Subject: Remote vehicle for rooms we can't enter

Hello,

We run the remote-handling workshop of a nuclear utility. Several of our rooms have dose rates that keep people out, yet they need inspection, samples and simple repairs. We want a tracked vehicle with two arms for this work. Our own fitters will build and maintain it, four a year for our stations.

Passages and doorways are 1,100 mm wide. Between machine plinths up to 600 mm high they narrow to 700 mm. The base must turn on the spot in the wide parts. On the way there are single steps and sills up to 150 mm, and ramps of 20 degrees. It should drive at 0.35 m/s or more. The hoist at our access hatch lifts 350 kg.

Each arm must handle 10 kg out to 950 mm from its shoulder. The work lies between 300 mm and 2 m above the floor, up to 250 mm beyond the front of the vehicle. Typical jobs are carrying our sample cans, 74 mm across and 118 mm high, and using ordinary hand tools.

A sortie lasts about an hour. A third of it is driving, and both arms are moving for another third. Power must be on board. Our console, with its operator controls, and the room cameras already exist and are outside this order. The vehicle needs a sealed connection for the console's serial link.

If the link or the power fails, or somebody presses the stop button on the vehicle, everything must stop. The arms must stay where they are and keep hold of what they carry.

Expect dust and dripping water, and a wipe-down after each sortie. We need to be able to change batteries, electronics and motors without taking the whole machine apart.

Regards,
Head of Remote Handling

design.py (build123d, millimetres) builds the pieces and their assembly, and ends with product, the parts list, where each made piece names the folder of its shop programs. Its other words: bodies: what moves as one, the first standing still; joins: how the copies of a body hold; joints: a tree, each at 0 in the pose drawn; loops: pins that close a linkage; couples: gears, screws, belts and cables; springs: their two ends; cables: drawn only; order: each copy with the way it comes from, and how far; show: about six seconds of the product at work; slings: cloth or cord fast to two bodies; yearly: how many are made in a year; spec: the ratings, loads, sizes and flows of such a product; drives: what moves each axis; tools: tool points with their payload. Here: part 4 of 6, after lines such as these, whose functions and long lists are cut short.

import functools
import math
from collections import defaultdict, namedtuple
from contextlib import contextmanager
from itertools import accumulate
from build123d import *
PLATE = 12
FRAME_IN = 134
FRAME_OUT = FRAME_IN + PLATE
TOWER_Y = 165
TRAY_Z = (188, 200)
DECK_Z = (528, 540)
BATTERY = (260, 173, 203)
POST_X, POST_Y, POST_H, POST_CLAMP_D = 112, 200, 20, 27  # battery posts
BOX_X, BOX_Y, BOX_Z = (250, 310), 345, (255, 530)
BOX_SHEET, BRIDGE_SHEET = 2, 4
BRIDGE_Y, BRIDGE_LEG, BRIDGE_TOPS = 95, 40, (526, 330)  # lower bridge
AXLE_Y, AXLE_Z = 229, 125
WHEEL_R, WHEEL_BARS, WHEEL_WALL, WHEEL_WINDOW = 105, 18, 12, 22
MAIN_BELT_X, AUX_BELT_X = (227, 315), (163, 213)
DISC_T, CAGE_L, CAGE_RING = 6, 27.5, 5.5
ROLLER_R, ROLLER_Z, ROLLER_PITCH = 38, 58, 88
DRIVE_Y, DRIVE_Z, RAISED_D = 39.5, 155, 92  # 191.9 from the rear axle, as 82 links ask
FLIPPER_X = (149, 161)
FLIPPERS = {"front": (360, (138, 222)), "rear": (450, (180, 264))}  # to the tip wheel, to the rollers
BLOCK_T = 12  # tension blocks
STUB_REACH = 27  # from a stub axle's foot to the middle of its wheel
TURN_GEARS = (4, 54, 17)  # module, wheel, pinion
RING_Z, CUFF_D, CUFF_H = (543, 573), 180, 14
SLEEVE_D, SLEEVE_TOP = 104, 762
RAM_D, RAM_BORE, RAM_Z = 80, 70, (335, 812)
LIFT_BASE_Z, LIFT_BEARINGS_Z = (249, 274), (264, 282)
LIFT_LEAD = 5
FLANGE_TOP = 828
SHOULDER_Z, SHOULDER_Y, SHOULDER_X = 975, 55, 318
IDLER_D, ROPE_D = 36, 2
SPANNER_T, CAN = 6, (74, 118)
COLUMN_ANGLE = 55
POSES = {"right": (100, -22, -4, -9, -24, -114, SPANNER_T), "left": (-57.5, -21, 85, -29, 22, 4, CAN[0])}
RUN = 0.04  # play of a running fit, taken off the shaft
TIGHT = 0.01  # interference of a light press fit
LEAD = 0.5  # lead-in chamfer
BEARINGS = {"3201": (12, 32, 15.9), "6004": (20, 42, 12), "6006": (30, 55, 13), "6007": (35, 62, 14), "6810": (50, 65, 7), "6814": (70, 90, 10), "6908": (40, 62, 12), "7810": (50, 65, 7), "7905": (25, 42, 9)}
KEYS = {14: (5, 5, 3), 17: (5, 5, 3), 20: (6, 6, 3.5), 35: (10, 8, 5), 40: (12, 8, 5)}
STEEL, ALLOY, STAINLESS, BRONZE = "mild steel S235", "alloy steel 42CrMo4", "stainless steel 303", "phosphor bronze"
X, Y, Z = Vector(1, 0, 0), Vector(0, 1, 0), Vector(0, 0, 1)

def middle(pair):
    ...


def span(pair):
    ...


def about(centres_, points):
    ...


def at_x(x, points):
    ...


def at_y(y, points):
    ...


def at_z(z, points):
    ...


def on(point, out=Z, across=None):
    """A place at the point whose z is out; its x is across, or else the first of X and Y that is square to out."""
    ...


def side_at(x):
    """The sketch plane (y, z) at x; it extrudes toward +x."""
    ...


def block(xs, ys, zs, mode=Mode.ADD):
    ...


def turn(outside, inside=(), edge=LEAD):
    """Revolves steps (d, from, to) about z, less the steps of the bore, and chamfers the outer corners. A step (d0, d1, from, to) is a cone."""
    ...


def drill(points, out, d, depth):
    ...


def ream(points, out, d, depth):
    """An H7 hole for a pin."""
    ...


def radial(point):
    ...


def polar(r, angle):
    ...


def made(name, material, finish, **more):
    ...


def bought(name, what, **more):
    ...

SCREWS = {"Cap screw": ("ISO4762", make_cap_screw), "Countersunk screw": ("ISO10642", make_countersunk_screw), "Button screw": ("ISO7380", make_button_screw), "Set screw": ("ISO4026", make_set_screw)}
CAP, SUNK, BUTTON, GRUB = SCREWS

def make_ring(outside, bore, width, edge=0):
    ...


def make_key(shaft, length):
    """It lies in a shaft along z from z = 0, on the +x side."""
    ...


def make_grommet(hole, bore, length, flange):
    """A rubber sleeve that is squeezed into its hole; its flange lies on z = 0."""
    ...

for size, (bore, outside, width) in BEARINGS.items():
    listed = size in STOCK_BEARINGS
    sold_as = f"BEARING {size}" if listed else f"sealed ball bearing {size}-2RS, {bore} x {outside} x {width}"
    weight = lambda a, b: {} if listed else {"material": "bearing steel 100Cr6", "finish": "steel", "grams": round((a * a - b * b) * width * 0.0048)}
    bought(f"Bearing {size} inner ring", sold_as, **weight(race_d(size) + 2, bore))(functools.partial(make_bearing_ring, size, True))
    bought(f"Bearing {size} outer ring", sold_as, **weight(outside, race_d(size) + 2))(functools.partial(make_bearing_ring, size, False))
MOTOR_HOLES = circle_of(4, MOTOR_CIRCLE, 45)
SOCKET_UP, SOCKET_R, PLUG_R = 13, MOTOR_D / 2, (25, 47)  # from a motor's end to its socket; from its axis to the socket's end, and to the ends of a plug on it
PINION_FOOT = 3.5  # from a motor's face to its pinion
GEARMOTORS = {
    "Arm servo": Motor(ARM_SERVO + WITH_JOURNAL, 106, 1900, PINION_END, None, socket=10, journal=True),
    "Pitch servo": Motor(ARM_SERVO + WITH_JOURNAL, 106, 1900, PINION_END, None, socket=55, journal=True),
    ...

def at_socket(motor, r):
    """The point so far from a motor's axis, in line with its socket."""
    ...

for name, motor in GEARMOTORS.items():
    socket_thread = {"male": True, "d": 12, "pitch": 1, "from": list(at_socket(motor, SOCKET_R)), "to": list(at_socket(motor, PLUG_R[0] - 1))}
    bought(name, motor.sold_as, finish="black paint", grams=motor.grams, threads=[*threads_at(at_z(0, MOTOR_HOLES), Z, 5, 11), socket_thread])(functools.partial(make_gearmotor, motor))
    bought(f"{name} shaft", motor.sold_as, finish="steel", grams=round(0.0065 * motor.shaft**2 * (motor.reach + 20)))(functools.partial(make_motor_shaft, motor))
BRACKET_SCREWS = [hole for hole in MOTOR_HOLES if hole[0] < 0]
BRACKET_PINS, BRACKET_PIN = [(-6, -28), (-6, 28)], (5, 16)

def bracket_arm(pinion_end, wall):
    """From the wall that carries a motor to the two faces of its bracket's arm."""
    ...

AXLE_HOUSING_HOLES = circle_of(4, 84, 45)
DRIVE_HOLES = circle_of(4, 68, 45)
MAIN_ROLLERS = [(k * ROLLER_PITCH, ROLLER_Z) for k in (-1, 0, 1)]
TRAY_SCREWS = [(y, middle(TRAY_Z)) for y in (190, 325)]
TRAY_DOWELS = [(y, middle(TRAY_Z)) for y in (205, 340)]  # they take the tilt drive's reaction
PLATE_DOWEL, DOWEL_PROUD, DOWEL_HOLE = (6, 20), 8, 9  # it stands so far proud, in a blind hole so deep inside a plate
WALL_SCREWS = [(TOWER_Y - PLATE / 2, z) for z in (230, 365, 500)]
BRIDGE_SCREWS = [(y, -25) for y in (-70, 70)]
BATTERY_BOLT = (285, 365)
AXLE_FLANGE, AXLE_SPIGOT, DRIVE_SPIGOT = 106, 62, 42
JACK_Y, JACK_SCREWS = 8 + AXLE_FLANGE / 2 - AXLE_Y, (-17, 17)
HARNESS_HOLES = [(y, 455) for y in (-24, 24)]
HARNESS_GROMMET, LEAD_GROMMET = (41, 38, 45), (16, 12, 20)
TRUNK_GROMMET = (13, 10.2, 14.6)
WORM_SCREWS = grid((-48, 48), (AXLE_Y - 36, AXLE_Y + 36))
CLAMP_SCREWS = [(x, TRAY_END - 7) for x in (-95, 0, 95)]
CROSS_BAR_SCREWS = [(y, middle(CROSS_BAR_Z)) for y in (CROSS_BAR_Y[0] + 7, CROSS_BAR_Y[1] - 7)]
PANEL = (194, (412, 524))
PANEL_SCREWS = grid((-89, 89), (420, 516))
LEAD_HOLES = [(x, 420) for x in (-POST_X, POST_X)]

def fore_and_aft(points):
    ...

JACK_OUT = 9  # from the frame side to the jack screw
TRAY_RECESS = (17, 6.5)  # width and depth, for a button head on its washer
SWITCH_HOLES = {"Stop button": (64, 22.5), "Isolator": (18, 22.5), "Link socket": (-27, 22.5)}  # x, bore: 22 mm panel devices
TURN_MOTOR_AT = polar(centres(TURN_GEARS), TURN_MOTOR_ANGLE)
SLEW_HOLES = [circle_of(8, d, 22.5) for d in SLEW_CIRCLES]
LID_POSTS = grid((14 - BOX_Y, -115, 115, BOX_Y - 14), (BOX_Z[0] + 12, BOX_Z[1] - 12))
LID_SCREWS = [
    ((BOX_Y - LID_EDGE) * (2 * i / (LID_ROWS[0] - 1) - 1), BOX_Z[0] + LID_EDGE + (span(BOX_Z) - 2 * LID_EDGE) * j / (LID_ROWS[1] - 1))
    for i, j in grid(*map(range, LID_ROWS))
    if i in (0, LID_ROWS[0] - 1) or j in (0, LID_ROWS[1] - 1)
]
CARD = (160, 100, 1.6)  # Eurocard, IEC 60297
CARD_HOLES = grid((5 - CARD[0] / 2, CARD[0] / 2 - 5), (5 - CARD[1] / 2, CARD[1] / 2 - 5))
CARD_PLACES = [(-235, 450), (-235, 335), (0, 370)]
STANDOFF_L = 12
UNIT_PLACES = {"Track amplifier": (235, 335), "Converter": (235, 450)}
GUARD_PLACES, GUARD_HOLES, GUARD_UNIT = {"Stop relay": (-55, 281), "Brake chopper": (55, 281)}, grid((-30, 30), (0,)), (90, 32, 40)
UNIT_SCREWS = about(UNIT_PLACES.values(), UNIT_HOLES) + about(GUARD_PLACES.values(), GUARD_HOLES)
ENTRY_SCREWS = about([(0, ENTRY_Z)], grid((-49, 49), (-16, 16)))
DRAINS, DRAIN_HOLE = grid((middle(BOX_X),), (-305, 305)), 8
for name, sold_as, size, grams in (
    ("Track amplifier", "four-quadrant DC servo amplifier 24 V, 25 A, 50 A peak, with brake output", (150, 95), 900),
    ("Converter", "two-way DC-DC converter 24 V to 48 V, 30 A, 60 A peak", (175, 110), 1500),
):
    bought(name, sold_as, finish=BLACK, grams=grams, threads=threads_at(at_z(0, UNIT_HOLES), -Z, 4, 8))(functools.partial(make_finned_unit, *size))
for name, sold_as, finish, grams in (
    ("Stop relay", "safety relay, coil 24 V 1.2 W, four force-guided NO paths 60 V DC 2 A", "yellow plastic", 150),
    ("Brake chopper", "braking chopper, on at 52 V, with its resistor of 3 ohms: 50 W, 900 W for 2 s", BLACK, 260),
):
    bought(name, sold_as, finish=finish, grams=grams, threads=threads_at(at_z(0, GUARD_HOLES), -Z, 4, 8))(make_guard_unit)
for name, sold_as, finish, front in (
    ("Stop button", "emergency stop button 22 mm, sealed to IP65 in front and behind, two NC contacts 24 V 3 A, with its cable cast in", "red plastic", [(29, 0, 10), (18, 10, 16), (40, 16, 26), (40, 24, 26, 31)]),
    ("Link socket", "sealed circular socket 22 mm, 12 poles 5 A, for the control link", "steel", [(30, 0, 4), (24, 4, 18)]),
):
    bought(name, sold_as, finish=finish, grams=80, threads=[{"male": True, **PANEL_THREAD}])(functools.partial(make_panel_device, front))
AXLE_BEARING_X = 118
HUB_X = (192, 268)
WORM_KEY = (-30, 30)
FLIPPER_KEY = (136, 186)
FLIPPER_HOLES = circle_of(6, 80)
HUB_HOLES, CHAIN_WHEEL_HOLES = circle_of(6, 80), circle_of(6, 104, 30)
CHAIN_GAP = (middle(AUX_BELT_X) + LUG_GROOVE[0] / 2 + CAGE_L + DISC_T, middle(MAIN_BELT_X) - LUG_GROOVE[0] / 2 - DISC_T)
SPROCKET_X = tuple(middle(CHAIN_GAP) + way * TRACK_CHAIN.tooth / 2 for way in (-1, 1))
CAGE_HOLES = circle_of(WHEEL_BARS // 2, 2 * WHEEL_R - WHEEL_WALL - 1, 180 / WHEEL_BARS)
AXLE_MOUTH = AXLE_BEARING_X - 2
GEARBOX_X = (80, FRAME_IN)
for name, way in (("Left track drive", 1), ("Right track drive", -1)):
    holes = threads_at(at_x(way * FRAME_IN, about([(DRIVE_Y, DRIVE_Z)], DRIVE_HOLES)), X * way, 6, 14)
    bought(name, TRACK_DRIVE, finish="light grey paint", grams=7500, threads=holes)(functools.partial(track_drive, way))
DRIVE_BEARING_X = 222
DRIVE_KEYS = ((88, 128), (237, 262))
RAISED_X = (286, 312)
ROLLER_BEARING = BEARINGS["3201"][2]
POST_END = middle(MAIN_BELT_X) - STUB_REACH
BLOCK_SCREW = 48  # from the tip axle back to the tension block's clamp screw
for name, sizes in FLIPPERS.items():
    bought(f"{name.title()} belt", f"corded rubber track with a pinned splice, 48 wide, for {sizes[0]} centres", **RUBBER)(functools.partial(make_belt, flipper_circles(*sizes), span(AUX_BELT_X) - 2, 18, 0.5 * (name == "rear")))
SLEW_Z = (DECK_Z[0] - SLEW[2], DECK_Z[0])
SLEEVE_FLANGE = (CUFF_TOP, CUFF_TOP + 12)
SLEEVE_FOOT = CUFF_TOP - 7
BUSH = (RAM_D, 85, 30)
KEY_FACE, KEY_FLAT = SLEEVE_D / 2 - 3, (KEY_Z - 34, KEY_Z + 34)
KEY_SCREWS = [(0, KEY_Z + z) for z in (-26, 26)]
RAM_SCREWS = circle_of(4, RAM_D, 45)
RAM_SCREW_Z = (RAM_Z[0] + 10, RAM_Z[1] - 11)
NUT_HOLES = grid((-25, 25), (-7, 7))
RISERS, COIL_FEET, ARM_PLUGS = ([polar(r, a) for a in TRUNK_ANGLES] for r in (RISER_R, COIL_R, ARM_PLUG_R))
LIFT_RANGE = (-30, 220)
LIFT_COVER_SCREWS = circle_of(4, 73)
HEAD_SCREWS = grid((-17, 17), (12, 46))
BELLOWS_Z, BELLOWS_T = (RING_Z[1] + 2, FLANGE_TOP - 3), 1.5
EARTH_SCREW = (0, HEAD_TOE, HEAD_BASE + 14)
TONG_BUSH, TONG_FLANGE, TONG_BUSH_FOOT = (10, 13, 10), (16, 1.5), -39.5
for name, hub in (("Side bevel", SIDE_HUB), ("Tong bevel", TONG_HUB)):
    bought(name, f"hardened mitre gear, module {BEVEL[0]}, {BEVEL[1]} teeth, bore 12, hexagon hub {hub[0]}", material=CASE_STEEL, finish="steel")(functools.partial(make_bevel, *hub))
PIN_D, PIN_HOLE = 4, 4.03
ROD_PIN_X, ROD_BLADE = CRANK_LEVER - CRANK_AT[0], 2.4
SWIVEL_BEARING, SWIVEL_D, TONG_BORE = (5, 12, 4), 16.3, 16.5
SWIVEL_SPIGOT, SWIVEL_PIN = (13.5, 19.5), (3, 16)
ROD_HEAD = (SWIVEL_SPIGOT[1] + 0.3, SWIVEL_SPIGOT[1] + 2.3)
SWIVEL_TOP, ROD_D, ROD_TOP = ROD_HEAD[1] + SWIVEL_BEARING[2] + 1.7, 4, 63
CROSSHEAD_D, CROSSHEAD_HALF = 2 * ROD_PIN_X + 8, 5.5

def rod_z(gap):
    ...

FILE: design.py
@made("Crosshead", STAINLESS, "steel")
def make_crosshead():
    """Origin between its two pins."""
    d = SWIVEL_BEARING[1] - RUN
    with BuildPart() as p:
        turn([(CROSSHEAD_D, -CROSSHEAD_HALF, CROSSHEAD_HALF), (d, CROSSHEAD_HALF, SWIVEL_SPIGOT[1])], edge=0)
        for way in (-1, 1):
            block((-CROSSHEAD_D, CROSSHEAD_D), (way * ROD_BLADE, way * CROSSHEAD_D), (-CROSSHEAD_D, SWIVEL_SPIGOT[0]), Mode.SUBTRACT)
        ream([(way * ROD_PIN_X, ROD_BLADE, 0) for way in (-1, 1)], Y, PIN_D - 2 * TIGHT, 2 * ROD_BLADE)
        drill([(0, d / 2, middle(SWIVEL_SPIGOT))], Y, SWIVEL_PIN[0], d)
    return p.part


@made("Swivel cup", STAINLESS, "steel")
def make_swivel_cup():
    """It is pinned on the crosshead and slides in the tong body; the thrust bearing lies under its top."""
    roof = ROD_HEAD[1] + SWIVEL_BEARING[2]
    with BuildPart() as p:
        turn([(SWIVEL_D, SWIVEL_SPIGOT[0], SWIVEL_TOP)], [(SWIVEL_BEARING[1], SWIVEL_SPIGOT[0], roof), (SWIVEL_BEARING[0] + 0.5, roof, SWIVEL_TOP)], 0)
        drill([(0, SWIVEL_D / 2, middle(SWIVEL_SPIGOT))], Y, SWIVEL_PIN[0], SWIVEL_D)
    return p.part


@made("Pull rod", "stainless steel 304", "steel")
def make_pull_rod():
    """The grip rope is swaged into its top. Its head pulls on the thrust bearing, so that the tongs roll and the rope is not twisted."""
    with BuildPart() as p:
        turn([(SWIVEL_BEARING[1] - 1, *ROD_HEAD), (SWIVEL_BEARING[0] - RUN, ROD_HEAD[1], SWIVEL_TOP), (ROD_D, SWIVEL_TOP, ROD_TOP)], edge=0)
        drill([(0, 0, ROD_TOP)], Z, ROPE_D + 0.2, 16)
    return p.part


def make_swivel_ring(on_rod):
    """The balls are drawn as a band on the rod's ring."""
    bore, outside, height = SWIVEL_BEARING
    with BuildPart() as p:
        if on_rod:
            turn([(outside - 0.2, 0, 1.2), (outside - 2, 1.2, height - 1.21)], [(bore, 0, 1.2), (bore + 2, 1.2, height - 1.21)], 0)
        else:
            turn([(outside, height - 1.2, height)], [(bore + 0.2, height - 1.2, height)], 0)
    return p.part


for name, on_rod in (("Swivel rod ring", True), ("Swivel cup ring", False)):
    bought(name, "thrust ball bearing F5-12M, 5 x 12 x 4, 1200 N static", material="bearing steel 100Cr6", finish="steel")(functools.partial(make_swivel_ring, on_rod))

# It gives 8.3 N with the tongs open and 20.5 N with them shut. Wire EN 10270-1 DH, ends closed and ground
SPRING = {"wire": 1, "outer": 16, "active_coils": 6.5, "free_length": 56, "shot_peened": True}


def spring_length(side):
    return TONG_BUSH_FOOT - rod_z(POSES[side][-1]) - SWIVEL_TOP


def make_tong_spring(side):
    return make_ring(SPRING["outer"], SPRING["outer"] - 2 * SPRING["wire"], spring_length(side))


@made("Right tong spring", "spring steel", "steel")
def make_right_tong_spring():
    return make_tong_spring("right")


@made("Left tong spring", "spring steel", "steel")
def make_left_tong_spring():
    return make_tong_spring("left")


@bought("Spanner", "double open-ended spanner 17 x 19", material=ALLOY, finish="blackened steel", prop=True)
def make_spanner():
    with BuildPart() as p:
        with BuildSketch(side_at(-SPANNER_T / 2)):
            Rectangle(120, 13)
            for way, flats in ((1, 19), (-1, 17)):
                with Locations((way * 62, 0)):
                    Circle(flats)
                with Locations((way * 76, way * 4)):
                    SlotOverall(42, flats, rotation=15, mode=Mode.SUBTRACT)
        extrude(amount=SPANNER_T)
    return p.part


@bought("Sample can", "stainless sample can 74 x 118", material="stainless steel 304", finish="steel", prop=True)
def make_sample_can():
    d, h = CAN
    with BuildPart() as p:
        turn([(d, -h, -h + 10), (d - 3, -h + 10, -30), (d, -30, 0)])
        drill([(0, 0, 0)], Z, d - 7, h - 3)
        with BuildSketch(Plane(on((0, 0, -h / 2 - 10), (0.5, -1, 0)))):
            SlotOverall(70, 16, rotation=90)
        extrude(amount=d, mode=Mode.SUBTRACT)
    return p.part


# ---------------------------------------------------------------- placing, joining and the order of assembly

PLACES, BODIES = defaultdict(list), defaultdict(list)
JOINS, JOINTS, COUPLES, LOOPS, DRIVES, TOOLS, SPRINGS, SLINGS, CABLES, ORDER = ([] for _ in range(10))
BENCHES = [ORDER]
HERE = Location()


def numbers(vector):
    return [round(v, 9) for v in Vector(vector)]


class Link:
    """A body, with the frame in which its pieces are placed."""

    def __init__(self, body, frame=HERE):
        self.body, self.frame = body, frame

    def at(self, place):
        return Link(self.body, self.frame * place)

    def point(self, p=(0, 0, 0)):
        return numbers((self.frame * Pos(Vector(p))).position)

    def way(self, v):
        return numbers((self.frame * Pos(Vector(v).normalized())).position - self.frame.position)

    def spot(self, *p):
        return self.body, Vector(self.point(p))

    def copy(self, piece, place=HERE):
        PLACES[piece].append(self.frame * place)
        BODIES[self.body].append(name := f"{piece}-{len(PLACES[piece])}")
        return name

    def step(self, copies, way, travel):
        BENCHES[-1].append({"put": copies, **({"from": self.way(way), "travel": travel} if way is not None else {})})
        return copies

    def put(self, piece, place=HERE, way=None, travel=150):
        return self.step([self.copy(piece, place)], way, travel)[0]

    def put_all(self, piece, places, way, travel=150):
        return self.step([self.copy(piece, place) for place in places], way, travel)

    def wrap(self, piece, place=HERE):
        """A chain or track is closed round its wheels, by its connecting link or splice pin."""
        BENCHES[-1].append({"put": [name := self.copy(piece, place)], "in_place": "wound"})
        return name

    def screws(self, kind, m, length, points, out):
        piece = f"{kind} M{m}x{length}"
        bought(piece, f"{SCREWS[kind][0]} M{m}x{length}")(functools.partial(SCREWS[kind][1], m, length))
        if callable(out):
            return [self.put(piece, on(p, out(p)), out(p), length + 2) for p in points]
        return self.put_all(piece, [on(p, out) for p in points], out, length + 2)

    def pins(self, d, length, points, out, into):
        """Hardened dowels, pressed in flush with the points."""
        piece = f"Dowel {d}x{length}"
        bought(piece, f"hardened dowel pin ISO 8734 {d}x{length}", material="bearing steel 100Cr6", finish="steel")(lambda: make_ring(d, 0, length, d / 10))
        pins = self.put_all(piece, [on(p, out) * Pos(0, 0, -length) for p in points], out, length + 2)
        JOINS.extend([pin, into, "press"] for pin in pins)
        return pins

    def spring_pins(self, d, length, points, out, *into, sunk=0):
        """Heavy slotted pins, driven in flush with the points; their slots are left out."""
        piece = f"Spring pin {d}x{length}"
        bought(piece, f"slotted spring pin ISO 8752 {d}x{length}", material="spring steel", finish="blackened steel")(lambda: make_ring(d + 4 * TIGHT, 0.6 * d, length, 0.3))
        pins = self.put_all(piece, [on(p, out) * Pos(0, 0, -length) for p in points], out, length + sunk + 2)
        JOINS.extend([pin, part, "press"] for pin in pins for part in into)
        return pins

    def grommets(self, sizes, length, points, out, into):
        hole, bore, flange = sizes
        piece = f"Grommet {hole}x{length}"
        bought(piece, f"rubber cable grommet for a hole of {hole}, bore {bore}, {length} long", material="rubber CR", finish="black rubber")(lambda: make_grommet(hole, bore, length, flange))
        for grommet in self.put_all(piece, [on(p, out) for p in points], out, length + 2):
            press(grommet, into)

    def key(self, shaft, zs, into):
        piece = f"Key {KEYS[shaft][0]}x{KEYS[shaft][1]}x{span(zs):g}"
        bought(piece, f"parallel key DIN 6885 A {piece[4:]}", material="steel C45", finish="steel")(functools.partial(make_key, shaft, span(zs)))
        press(self.put(piece, Pos(0, 0, zs[0]), X, 12), into)

    def unit(self, piece, place, other, other_piece, other_place, way, travel=150):
        """The fixed and the moving part of a bought unit go in together."""
        return self.step([self.copy(piece, place), other.copy(other_piece, other_place)], way, travel)

    def bearing(self, size, z, outer, way, shaft=None, bore=None, travel=150):
        """A bearing along this frame's z, from z on: its inner ring on this body, its outer ring on the other."""
        rings = self.unit(f"Bearing {size} inner ring", Pos(0, 0, z), Link(outer.body, self.frame), f"Bearing {size} outer ring", Pos(0, 0, z), way, travel)
        for ring, seat_ in zip(rings, (shaft, bore)):
            if seat_:
                press(ring, seat_)
        return rings

    def joint(self, name, place=HERE, travel=None, kind="hinge", axis=Z, **more):
        """A new body on a joint at that place, about or along its axis."""
        child = Link(name, self.frame * place)
        JOINTS.append({"name": name, "type": kind, "on": self.body, "moves": name, "at": child.point(), "axis": child.way(axis), **({"range": [round(v, 2) for v in travel]} if travel else {}), **more})
        return child

    def gearmotor(self, piece, name, place, spin=0, travel=150):
        """A gearmotor with its face at that place; gives its output's body, its case and its shaft."""
        output = self.joint(name, place * Rot(0, 0, spin))
        return output, *self.at(place).unit(piece, HERE, output, f"{piece} shaft", HERE, -Z, travel)

    def motor_screws(self, kind, length, depth, holes=MOTOR_HOLES):
        self.screws(kind, 5, length, at_z(depth, holes), Z)

    def pinion(self, piece, shaft):
        """On a gearmotor's output."""
        bond(pinion := self.put(piece, Pos(0, 0, PINION_FOOT), Z), shaft)
        return pinion

    def bracket(self, piece, name, pinion_end, wall, screw, into, screws=BRACKET_SCREWS, pins=BRACKET_PINS):
        """Over a pinion; this frame is on the motor's face, with the wheel toward +x."""
        arm = bracket_arm(pinion_end, wall)
        self.pins(*BRACKET_PIN, at_z(max(wall + BRACKET_PIN[1] / 2, BRACKET_PIN[1] + LEAD), pins), Z, into)
        with self.aside(name, Z, 40):
            body = self.put(piece, Pos(0, 0, wall))
            press(self.put("Bracket bush", Pos(0, 0, wall + arm[0]), Z, 20), body)
        self.screws(SUNK, 5, screw, at_z(wall + arm[1], screws), Z)

    def plug(self, motor):
        way = Vector(*polar(1, GEARMOTORS[motor].socket), 0)
        self.put("Motor plug", on(at_socket(GEARMOTORS[motor], PLUG_R[0]), way, Z), way, 30)
        return self

    @contextmanager
    def aside(self, name, way, travel=300):
        """What is put within is built on a bench, and then comes in as one."""
        BENCHES.append([])
        yield
        ORDER.append({"group": name, "steps": BENCHES.pop()})
        self.step([f"@{name}"], way, travel)


def press(*pair):
    JOINS.append([*pair, "press"])


def bond(*pair):
    JOINS.append([*pair, "glue"])


def couple(follower, driver, ratio, between=None, **more):
    COUPLES.append({"follows": follower.body, "drive": driver.body, **({"ratio": round(ratio, 5)} if ratio else {}), **({"between": between} if between else {}), **more})


def drive(link, by, rated, peak, speed, **more):
    DRIVES.append({"joint": link.body, "by": list(by), "rated": rated, "peak": peak, "speed": speed, **more})


def mesh(gears, wheel, pinion):
    """The turn of a pinion about its z that puts its teeth into the wheel's gaps."""
    def towards(a, b):
        there = (a.inverse() * b).position
        return math.degrees(math.atan2(there.Y, there.X))

    same_way = Plane(wheel).z_dir.dot(Plane(pinion).z_dir)
    return towards(pinion, wheel) - (0.5 - same_way * towards(wheel, pinion) * gears[1] / 360) * 360 / gears[2]


SIDES = {"right": -1, "left": 1}
ENDS = {"rear": 0, "front": 180}
frame = Link("frame")
BODIES["frame"] = []
DRIVE_SHAFTS, MAIN_WHEELS, FLIPPERS_OF, WALLS = {}, {}, {}, {}
AXLE_SEATS = defaultdict(list)  # by side and end: a housing, and the bearing in it


def build_frame_side(side):
    way = SIDES[side]
    out, axis = X * way, frame.at(on((0, DRIVE_Y, DRIVE_Z), X * way))
    plate = frame.put(f"{side.title()} frame side")
    frame.grommets(HARNESS_GROMMET, PLATE, at_x(way * FRAME_OUT, HARNESS_HOLES), out, plate)
    for end, y in (("front", -AXLE_Y), ("rear", AXLE_Y)):
        housing = frame.at(on((0, y, AXLE_Z), out))
        AXLE_SEATS[side, end].append(housing.put("Axle housing", way=-Z))
        housing.put_all("Washer M8", [on(p, -Z) for p in at_z(AXLE_MOUTH, AXLE_HOUSING_HOLES)], -Z, 20)
        housing.screws(CAP, 8, 30, at_z(AXLE_MOUTH - 1.6, AXLE_HOUSING_HOLES), -Z)
    frame.put("Jack block", on((way * FRAME_IN, JACK_Y, AXLE_Z), Y, -out), -out)
    frame.screws(SUNK, 5, 20, [(way * FRAME_OUT, JACK_Y + PLATE / 2, AXLE_Z + z) for z in JACK_SCREWS], out)
    frame.screws(CAP, 8, 30, [(way * (FRAME_IN - JACK_OUT), AXLE_FLANGE / 2 - AXLE_Y + 30, AXLE_Z)], Y)
    frame.put_all("Roller post", [on((0, *r), out) for r in MAIN_ROLLERS], out)
    frame.screws(CAP, 12, 30, at_x(way * FRAME_IN, MAIN_ROLLERS), -out)
    for k, top in enumerate(BRIDGE_TOPS):
        bridge = frame.at(Pos(0, 0, top) * Rot(0, 0, 90 - 90 * way))
        with bridge.aside(f"{side} bridge {k + 1}", X, 150):
            channel = bridge.put("Box bridge")
            for x, inside in ((FRAME_OUT + BRIDGE_SHEET, X), (BOX_X[0] - BRIDGE_SHEET, -X)):
                for nut in bridge.put_all("Clinch nut M6", [on(p, inside) for p in at_x(x, BRIDGE_SCREWS)], inside, 10):
                    press(nut, channel)
    frame.screws(CAP, 6, 20, at_x(way * FRAME_IN, [(y, top + z) for top in BRIDGE_TOPS for y, z in BRIDGE_SCREWS]), -out)
    shaft = frame.joint(f"{side} drive", on((0, DRIVE_Y, DRIVE_Z), X)).at(Rot(90 - 90 * way, 0, 0))
    motor = frame.unit(f"{side.title()} track drive", HERE, shaft, "Track drive output", HERE, -out)
    tube = axis.put("Drive tube", way=Z)
    axis.screws(CAP, 6, 35, at_z(FRAME_OUT + 10, DRIVE_HOLES), Z)
    with shaft.aside(f"{side} drive shaft", Z):
        axle = shaft.put("Drive shaft")
        shaft.bearing("6004", DRIVE_BEARING_X, frame, Z, axle, tube)
        for zs in DRIVE_KEYS:
            shaft.key(20, zs, axle)
        sprocket = shaft.put("Drive sprocket", way=Z)
        shaft.screws(GRUB, 6, 10, [(0, 20, DRIVE_KEYS[1][1] - 5)], Y)
        shaft.put("Raised wheel", way=Z)
        shaft.screws(GRUB, 6, 10, [(0, 20, RAISED_X[0] + 7)], Y)
    shaft.put("Drive washer", Pos(0, 0, GEARBOX_X[0] - 5), -Z, 20)
    shaft.screws(CAP, 8, 20, [(0, 0, GEARBOX_X[0] - 5)], -Z)
    DRIVE_SHAFTS[side] = shaft, sprocket, motor


def build_axle(end):
    """Cross shaft, worm drive and tray."""
    hull = frame.at(Rot(0, 0, ENDS[end]))
    flipper = hull.joint(f"{end} tilt", Pos(0, AXLE_Y, AXLE_Z), (-30, 90), axis=X)
    shaft = flipper.at(on((0, 0, 0), X))
    axle = shaft.put("Cross shaft")
    shaft.key(40, WORM_KEY, axle)
    drive(flipper, hull.unit("Worm drive", HERE, shaft, "Worm drive output", HERE, X, 300), 500, 750, 10, brake=True)
    for side, way in SIDES.items():
        end_ = flipper.at(on((0, 0, 0), X * way * (1 if end == "rear" else -1)))
        _, ring = end_.bearing("6007", AXLE_BEARING_X, frame, Z, axle, travel=200)
        end_.key(35, FLIPPER_KEY, axle)
        AXLE_SEATS[side, end].append(ring)
    tray, recess = hull.put("Tray", way=Z), TRAY_Z[1] - TRAY_RECESS[1]
    for way in (-1, 1):
        hull.pins(*PLATE_DOWEL, at_x(way * (FRAME_IN + DOWEL_PROUD), TRAY_DOWELS), X * way, tray)
    hull.put_all("Washer M8", [Pos(p) for p in at_z(recess, WORM_SCREWS)], Z, 20)
    hull.screws(BUTTON, 8, 20, at_z(recess + 1.6, WORM_SCREWS), Z)
    FLIPPERS_OF[end] = flipper


def frame_screws(way):
    face, out = way * FRAME_OUT, X * way
    frame.screws(SUNK, 6, 25, at_x(face, fore_and_aft(TRAY_SCREWS + WALL_SCREWS)), out)
    frame.screws(SUNK, 5, 20, at_x(face, CROSS_BAR_SCREWS), out)


def build_roller(link, name, piece, foot, out, screw):
    """A wheel on a stub axle; one screw through the axle holds both to what is behind the foot."""
    stub = link.at(on(foot, out))
    wheel = link.joint(name, on(Vector(foot) + out * STUB_REACH, out))
    with stub.aside(name, Z, 100):
        tread = wheel.put(piece)
        inner, _ = stub.bearing("3201", STUB_REACH - ROLLER_BEARING / 2, wheel, Z, bore=tread, travel=60)
        JOINS.append([wheel.put("Circlip 32", Pos(0, 0, ROLLER_BEARING / 2), Z, 60), tread, "snap"])
        press(inner, stub.put("Stub axle", way=-Z, travel=70))
    stub.put("Washer M8", Pos(0, 0, STUB_REACH + ROLLER_BEARING / 2), Z, 50)
    stub.screws(CAP, 8, screw, [(0, 0, STUB_REACH + ROLLER_BEARING / 2 + 1.6)], Z)
    return wheel, tread


def build_track_end(end, side):
    """One auxiliary track, and the end wheel that drives it."""
    flipper = FLIPPERS_OF[end]
    way = SIDES[side] * (1 if end == "rear" else -1)
    out, name, (length, rollers) = X * way, f"{side} {end}", FLIPPERS[end]
    stub = flipper.at(on((0, 0, 0), out))
    with stub.aside(f"{name} flipper", Z):
        flipper.put(f"{end.title()} flipper plate", Pos(min(way, 0) * sum(FLIPPER_X), 0, 0))
        stub.put("Flipper hub", way=Z)
        stub.screws(CAP, 8, 20, at_z(FLIPPER_X[1] + 10, FLIPPER_HOLES), Z)
        flipper.put("Tension block", on((way * FLIPPER_X[0], length, 0), -out), -out)
        behind = FLIPPER_X[0] - BLOCK_T
        flipper.put("Washer M8", on((way * behind, length - BLOCK_SCREW, 0), -out), -out, 20)
        flipper.screws(BUTTON, 8, 25, [(way * (behind - 1.6), length - BLOCK_SCREW, 0)], -out)
        idlers = [build_roller(flipper, f"{name} roller {k + 1}", "Auxiliary roller", (way * FLIPPER_X[1], y, ROLLER_Z - AXLE_Z), out, 45) for k, y in enumerate(rollers)]
        idlers.append(build_roller(flipper, f"{name} tip wheel", "Tip wheel", (way * FLIPPER_X[1], length, 0), out, 60))
    stub.screws(GRUB, 8, 10, [(0, 27.5, HUB_X[0] - 11)], Y)
    carrier = frame if end == "rear" else Link(flipper.body)
    wheel = carrier.joint(f"{name} wheel", on(flipper.point(), X)).at(Rot(90 - 90 * SIDES[side], 0, 0) * Rot(0, 0, 180 / WHEEL_BARS * (end == "rear")))
    with wheel.aside(f"{name} wheel", Z):
        hub = wheel.put("Wheel hub")
        stub.bearing("6006", HUB_X[0], wheel, -Z, bore=hub)
        stub.put("Hub spacer", Pos(0, 0, HUB_X[0] + BEARINGS["6006"][2]), Z)
        stub.bearing("6006", HUB_X[1] - BEARINGS["6006"][2], wheel, Z, bore=hub)
        chain_wheel, cages = None, []
        if end == "rear":
            chain_wheel = wheel.put("Chain wheel", way=-Z)
            wheel.screws(CAP, 6, 12, at_z(SPROCKET_X[0], CHAIN_WHEEL_HOLES), -Z)
        for k, (x, away) in enumerate(zip(CHAIN_GAP, (-Z, Z))):
            half = wheel.at(on((0, 0, x), away))
            with half.aside(f"{name} drum {k + 1}", Z):
                half.put("Wheel disc")
                cages.append([half.put(piece, Pos(0, 0, DISC_T + n * CAGE_L), Z) for n, piece in enumerate(("Inner cage", "Main cage"))])
                half.screws(SUNK, 5, 45, at_z(0, CAGE_HOLES), -Z)
            half.screws(CAP, 6, 16, at_z(DISC_T, HUB_HOLES), Z)
    stub.put("Axle washer", Pos(0, 0, HUB_X[1]), Z)
    stub.screws(CAP, 10, 25, [(0, 0, HUB_X[1] + 5)], Z)
    belt = flipper.wrap(f"{end.title()} belt", Pos(way * middle(AUX_BELT_X), 0, 0))
    for idler, tread in idlers:
        couple(idler, wheel, None, [tread, cages[0][1]], belt=belt)
    MAIN_WHEELS[side, end] = wheel, chain_wheel, cages[1][0]


def build_main_track(side):
    way = SIDES[side]
    shaft, sprocket, motor = DRIVE_SHAFTS[side]
    (rear, chain_wheel, rear_cage), (front, _, front_cage) = MAIN_WHEELS[side, "rear"], MAIN_WHEELS[side, "front"]
    chain = frame.wrap("Drive chain", Pos(way * middle(CHAIN_GAP), 0, 0))
    idlers = [build_roller(frame, f"{side} roller {k + 1}", "Main roller", (way * POST_END, *r), X * way, 50) for k, r in enumerate(MAIN_ROLLERS)]
    belt = frame.wrap("Main belt", Pos(way * middle(MAIN_BELT_X), 0, 0))
    couple(shaft, rear, None, [sprocket, chain_wheel], belt=chain)
    for idler, tread in [(front, front_cage), *idlers]:
        couple(idler, rear, None, [tread, rear_cage], belt=belt)
    drive(rear, motor, 105, 210, 220, brake=True)


def build_column():
    turret = frame.joint("column turn", Rot(0, 0, COLUMN_ANGLE), (-170 - COLUMN_ANGLE, 170 - COLUMN_ANGLE))
    lift = turret.joint("column lift", HERE, LIFT_RANGE, "slide")
    frame.put("Deck")
    frame.unit("Slewing outer ring", HERE, turret, "Slewing inner ring", HERE, -Z)
    frame.screws(SUNK, 8, 25, at_z(DECK_Z[1], SLEW_HOLES[1]), Z)
    face = Pos(*TURN_MOTOR_AT, DECK_Z[0])
    pinion, *motor = frame.gearmotor("Turn motor", "turn pinion", face, mesh(TURN_GEARS, turret.frame, face))
    frame.at(face).plug("Turn motor").motor_screws(SUNK, 20, PLATE)
    gears = [pinion.put("Turn pinion", Pos(0, 0, RING_Z[0] - DECK_Z[0]), Z), turret.put("Ring gear", way=Z)]
    bond(gears[0], motor[1])
    couple(pinion, turret, -TURN_GEARS[1] / TURN_GEARS[2], gears)
    drive(turret, motor, 98, 154, 20, brake=True)
    with turret.aside("guide sleeve", Z):
        sleeve = turret.put("Guide sleeve")
        turret.grommets(TRUNK_GROMMET, span(SLEEVE_FLANGE), at_z(SLEEVE_FLANGE[1], COIL_FEET), Z, sleeve)
        for z, way in ((SLEEVE_FOOT, -Z), (SLEEVE_TOP - BUSH[2], Z)):
            press(turret.put("Guide bush", Pos(0, 0, z), way), sleeve)
    turret.put_all("Lift pillar", [Pos(*s) for s in SLEW_HOLES[0][::2]], -Z)
    turret.screws(CAP, 8, 110, at_z(SLEEVE_FLANGE[1], SLEW_HOLES[0]), Z)
    turret.put_all("Nut M8", [Pos(*s, SLEW_Z[0] - 6.8) for s in SLEW_HOLES[0][1::2]], -Z, 30)
    with turret.aside("lift base", -Z, 400):
        base = turret.put("Lift base")
        turret.grommets(TRUNK_GROMMET, span(LIFT_BASE_Z), at_z(LIFT_BASE_Z[1], RISERS), Z, base)
        face = Pos(0, 0, LIFT_BASE_Z[0])
        screw, *motor = turret.gearmotor("Lift motor", "lift screw", face)
        turret.at(face).motor_screws(CAP, 40, LIFT_BEARINGS_Z[1] - LIFT_BASE_Z[0])
        spindle = Link(screw.body, turret.frame)
        with lift.aside("lift screw", Z):
            pair = spindle.unit("Lift screw", HERE, lift, "Lift nut", HERE, None)
            turret.put("Lift cover", Pos(0, 0, LIFT_BEARINGS_Z[1]), -Z, 60)
            for z in (middle(LIFT_BEARINGS_Z), LIFT_BEARINGS_Z[0]):
                spindle.bearing("7905", z, turret, -Z, pair[0], base, 60)
            spindle.put("Lift locknut", Pos(0, 0, LIFT_BEARINGS_Z[0]), -Z, 30)
        turret.screws(CAP, 5, 40, at_z(LIFT_BASE_Z[0], LIFT_COVER_SCREWS), -Z)
        turret.at(face).plug("Lift motor")
        lift.put("Nut carrier", way=Z, travel=300)
        lift.screws(CAP, 4, 25, at_z(RAM_Z[0] - 10, NUT_HOLES), -Z)
        lift.put("Ram", way=Z, travel=300)
        lift.screws(SUNK, 6, 16, at_z(RAM_SCREW_Z[0], RAM_SCREWS), radial)
    turret.screws(CAP, 8, 40, at_z(LIFT_BASE_Z[0], SLEW_HOLES[0][::2]), -Z)
    turret.put("Guide key", way=X, travel=30)
    turret.screws(CAP, 4, 12, at_x(KEY_FACE + 5, KEY_SCREWS), X)
    couple(screw, lift, -360 / LIFT_LEAD, pair, unit=True)
    drive(lift, motor, 1500, 3000, 25, brake=True)
    bellows, cuff = turret.unit("Bellows", HERE, lift, "Bellows cuff", Pos(0, 0, RAM_Z[1]), Z, 300)
    bond(bellows, cuff)
    SLINGS.append([bellows, turret.body, lift.body])
    JOINS.append([turret.put("Band clamp", Pos(0, 0, BELLOWS_Z[0] + 1), Z, 300), bellows, "clamp"])
    JOINS.append([lift.put("Band clamp", Pos(0, 0, BELLOWS_Z[1] - 11), Z), cuff, "clamp"])
    with lift.aside("head post", Z):
        press(cuff, lift.put("Top flange"))  # the band clamp presses it on
        lift.put("Head post", Pos(0, 0, SHOULDER_Z), Z)
        lift.screws(CAP, 8, 30, at_z(RAM_Z[1], HEAD_SCREWS), -Z)
    lift.screws(SUNK, 6, 12, at_z(RAM_SCREW_Z[1], RAM_SCREWS), radial)
    lift.put_all("Arm plug", [Pos(*p, FLANGE_TOP) for p in ARM_PLUGS], Z, 40)
    lift.at(Pos(0, 0, SHOULDER_Z)).screws(BUTTON, 5, 8, [EARTH_SCREW], -Y)
    return turret, lift


def build_box(side):
    way = SIDES[side]
    box, back = frame.at(Rot(0, 0, 90 - 90 * way)), BOX_X[0] + BOX_SHEET
    with box.aside(f"{side} box", X):
        pan = box.put("Box pan")
        box.unit("Entry frame", HERE, box, f"{side.title()} entry seal", HERE, -X, 30)
        box.screws(BUTTON, 4, 10, at_x(back, ENTRY_SCREWS), X)
        for valve in box.put_all("Drain valve", [on(p, -Z) for p in at_z(BOX_Z[0], DRAINS)], -Z, 20):
            press(valve, pan)  # a lip behind the sheet holds each
        for standoff in box.put_all("Standoff", [on(p, X) for p in at_x(BOX_X[0], about(CARD_PLACES, CARD_HOLES))], -X, 20):
            press(standoff, pan)
        box.put_all("Lid spacer", [on(p, X) for p in at_x(back, LID_POSTS)], X)
        box.screws(BUTTON, 4, 10, at_x(BOX_X[0], LID_POSTS), -X)
        for piece, place in (UNIT_PLACES | GUARD_PLACES).items():
            box.put(piece, on((back, *place), X), X)
        box.screws(BUTTON, 4, 8, at_x(BOX_X[0], UNIT_SCREWS), -X)
    box.screws(BUTTON, 6, 10, at_x(back, [(y, top + z) for top in BRIDGE_TOPS for y, z in BRIDGE_SCREWS]), X)
    for piece, place in zip(("Servo card", "Servo card", "Servo card" if side == "left" else "Link card"), CARD_PLACES):
        box.put(piece, on((BOX_X[0] + STANDOFF_L, *place), X), X)
    box.screws(BUTTON, 3, 8, at_x(BOX_X[0] + STANDOFF_L + CARD[2], about(CARD_PLACES, CARD_HOLES)), X)
    box.put("Lid frame", way=X)
    box.screws(SUNK, 4, 12, at_x(BOX_X[1] - BOX_SHEET, LID_POSTS), X)
    box.put("Box lid", way=X)
    box.screws(BUTTON, 3, 6, at_x(BOX_X[1], LID_SCREWS), X)
    return box

def build_end(end):
    """Panel and battery."""
    hull, face = frame.at(Rot(0, 0, ENDS[end])), TOWER_Y + BOX_SHEET
    if end == "front":
        hull.put("Front panel", way=Y)
    else:
        with hull.aside("switch panel", Y):
            hull.put("Switch panel")
            for piece, (x, _) in SWITCH_HOLES.items():
                way, nut_y = (-Y, face) if piece == "Isolator" else (Y, TOWER_Y)
                hull.put(piece, on((x, face, middle(PANEL[1])), Y), way, 50)
                hull.put("Panel nut", on((x, nut_y, middle(PANEL[1])), -way), -way, 50)
    hull.screws(BUTTON, 4, 10, at_y(face, PANEL_SCREWS), Y)
    hull.grommets(LEAD_GROMMET, PLATE, at_y(TOWER_Y, LEAD_HOLES), Y, WALLS[end])
    _, lid = hull.unit("Battery", HERE, hull, "Battery lid", HERE, Y, 250)
    for clamp in hull.put_all("Post clamp", [Pos(way * POST_X, POST_Y, TRAY_Z[1] + BATTERY[2] + 8) for way in (-1, 1)], Z, 30):
        JOINS.append([clamp, lid, "clamp"])
    hull.put("Battery clamp", way=Y)
    hull.screws(CAP, 5, 35, at_z(TRAY_Z[1] + 24, CLAMP_SCREWS), Z)
    for way in SIDES.values():
        hull.put("Thrust screw", on((way * FRAME_OUT, *BATTERY_BOLT), X * way), X * way, 20)
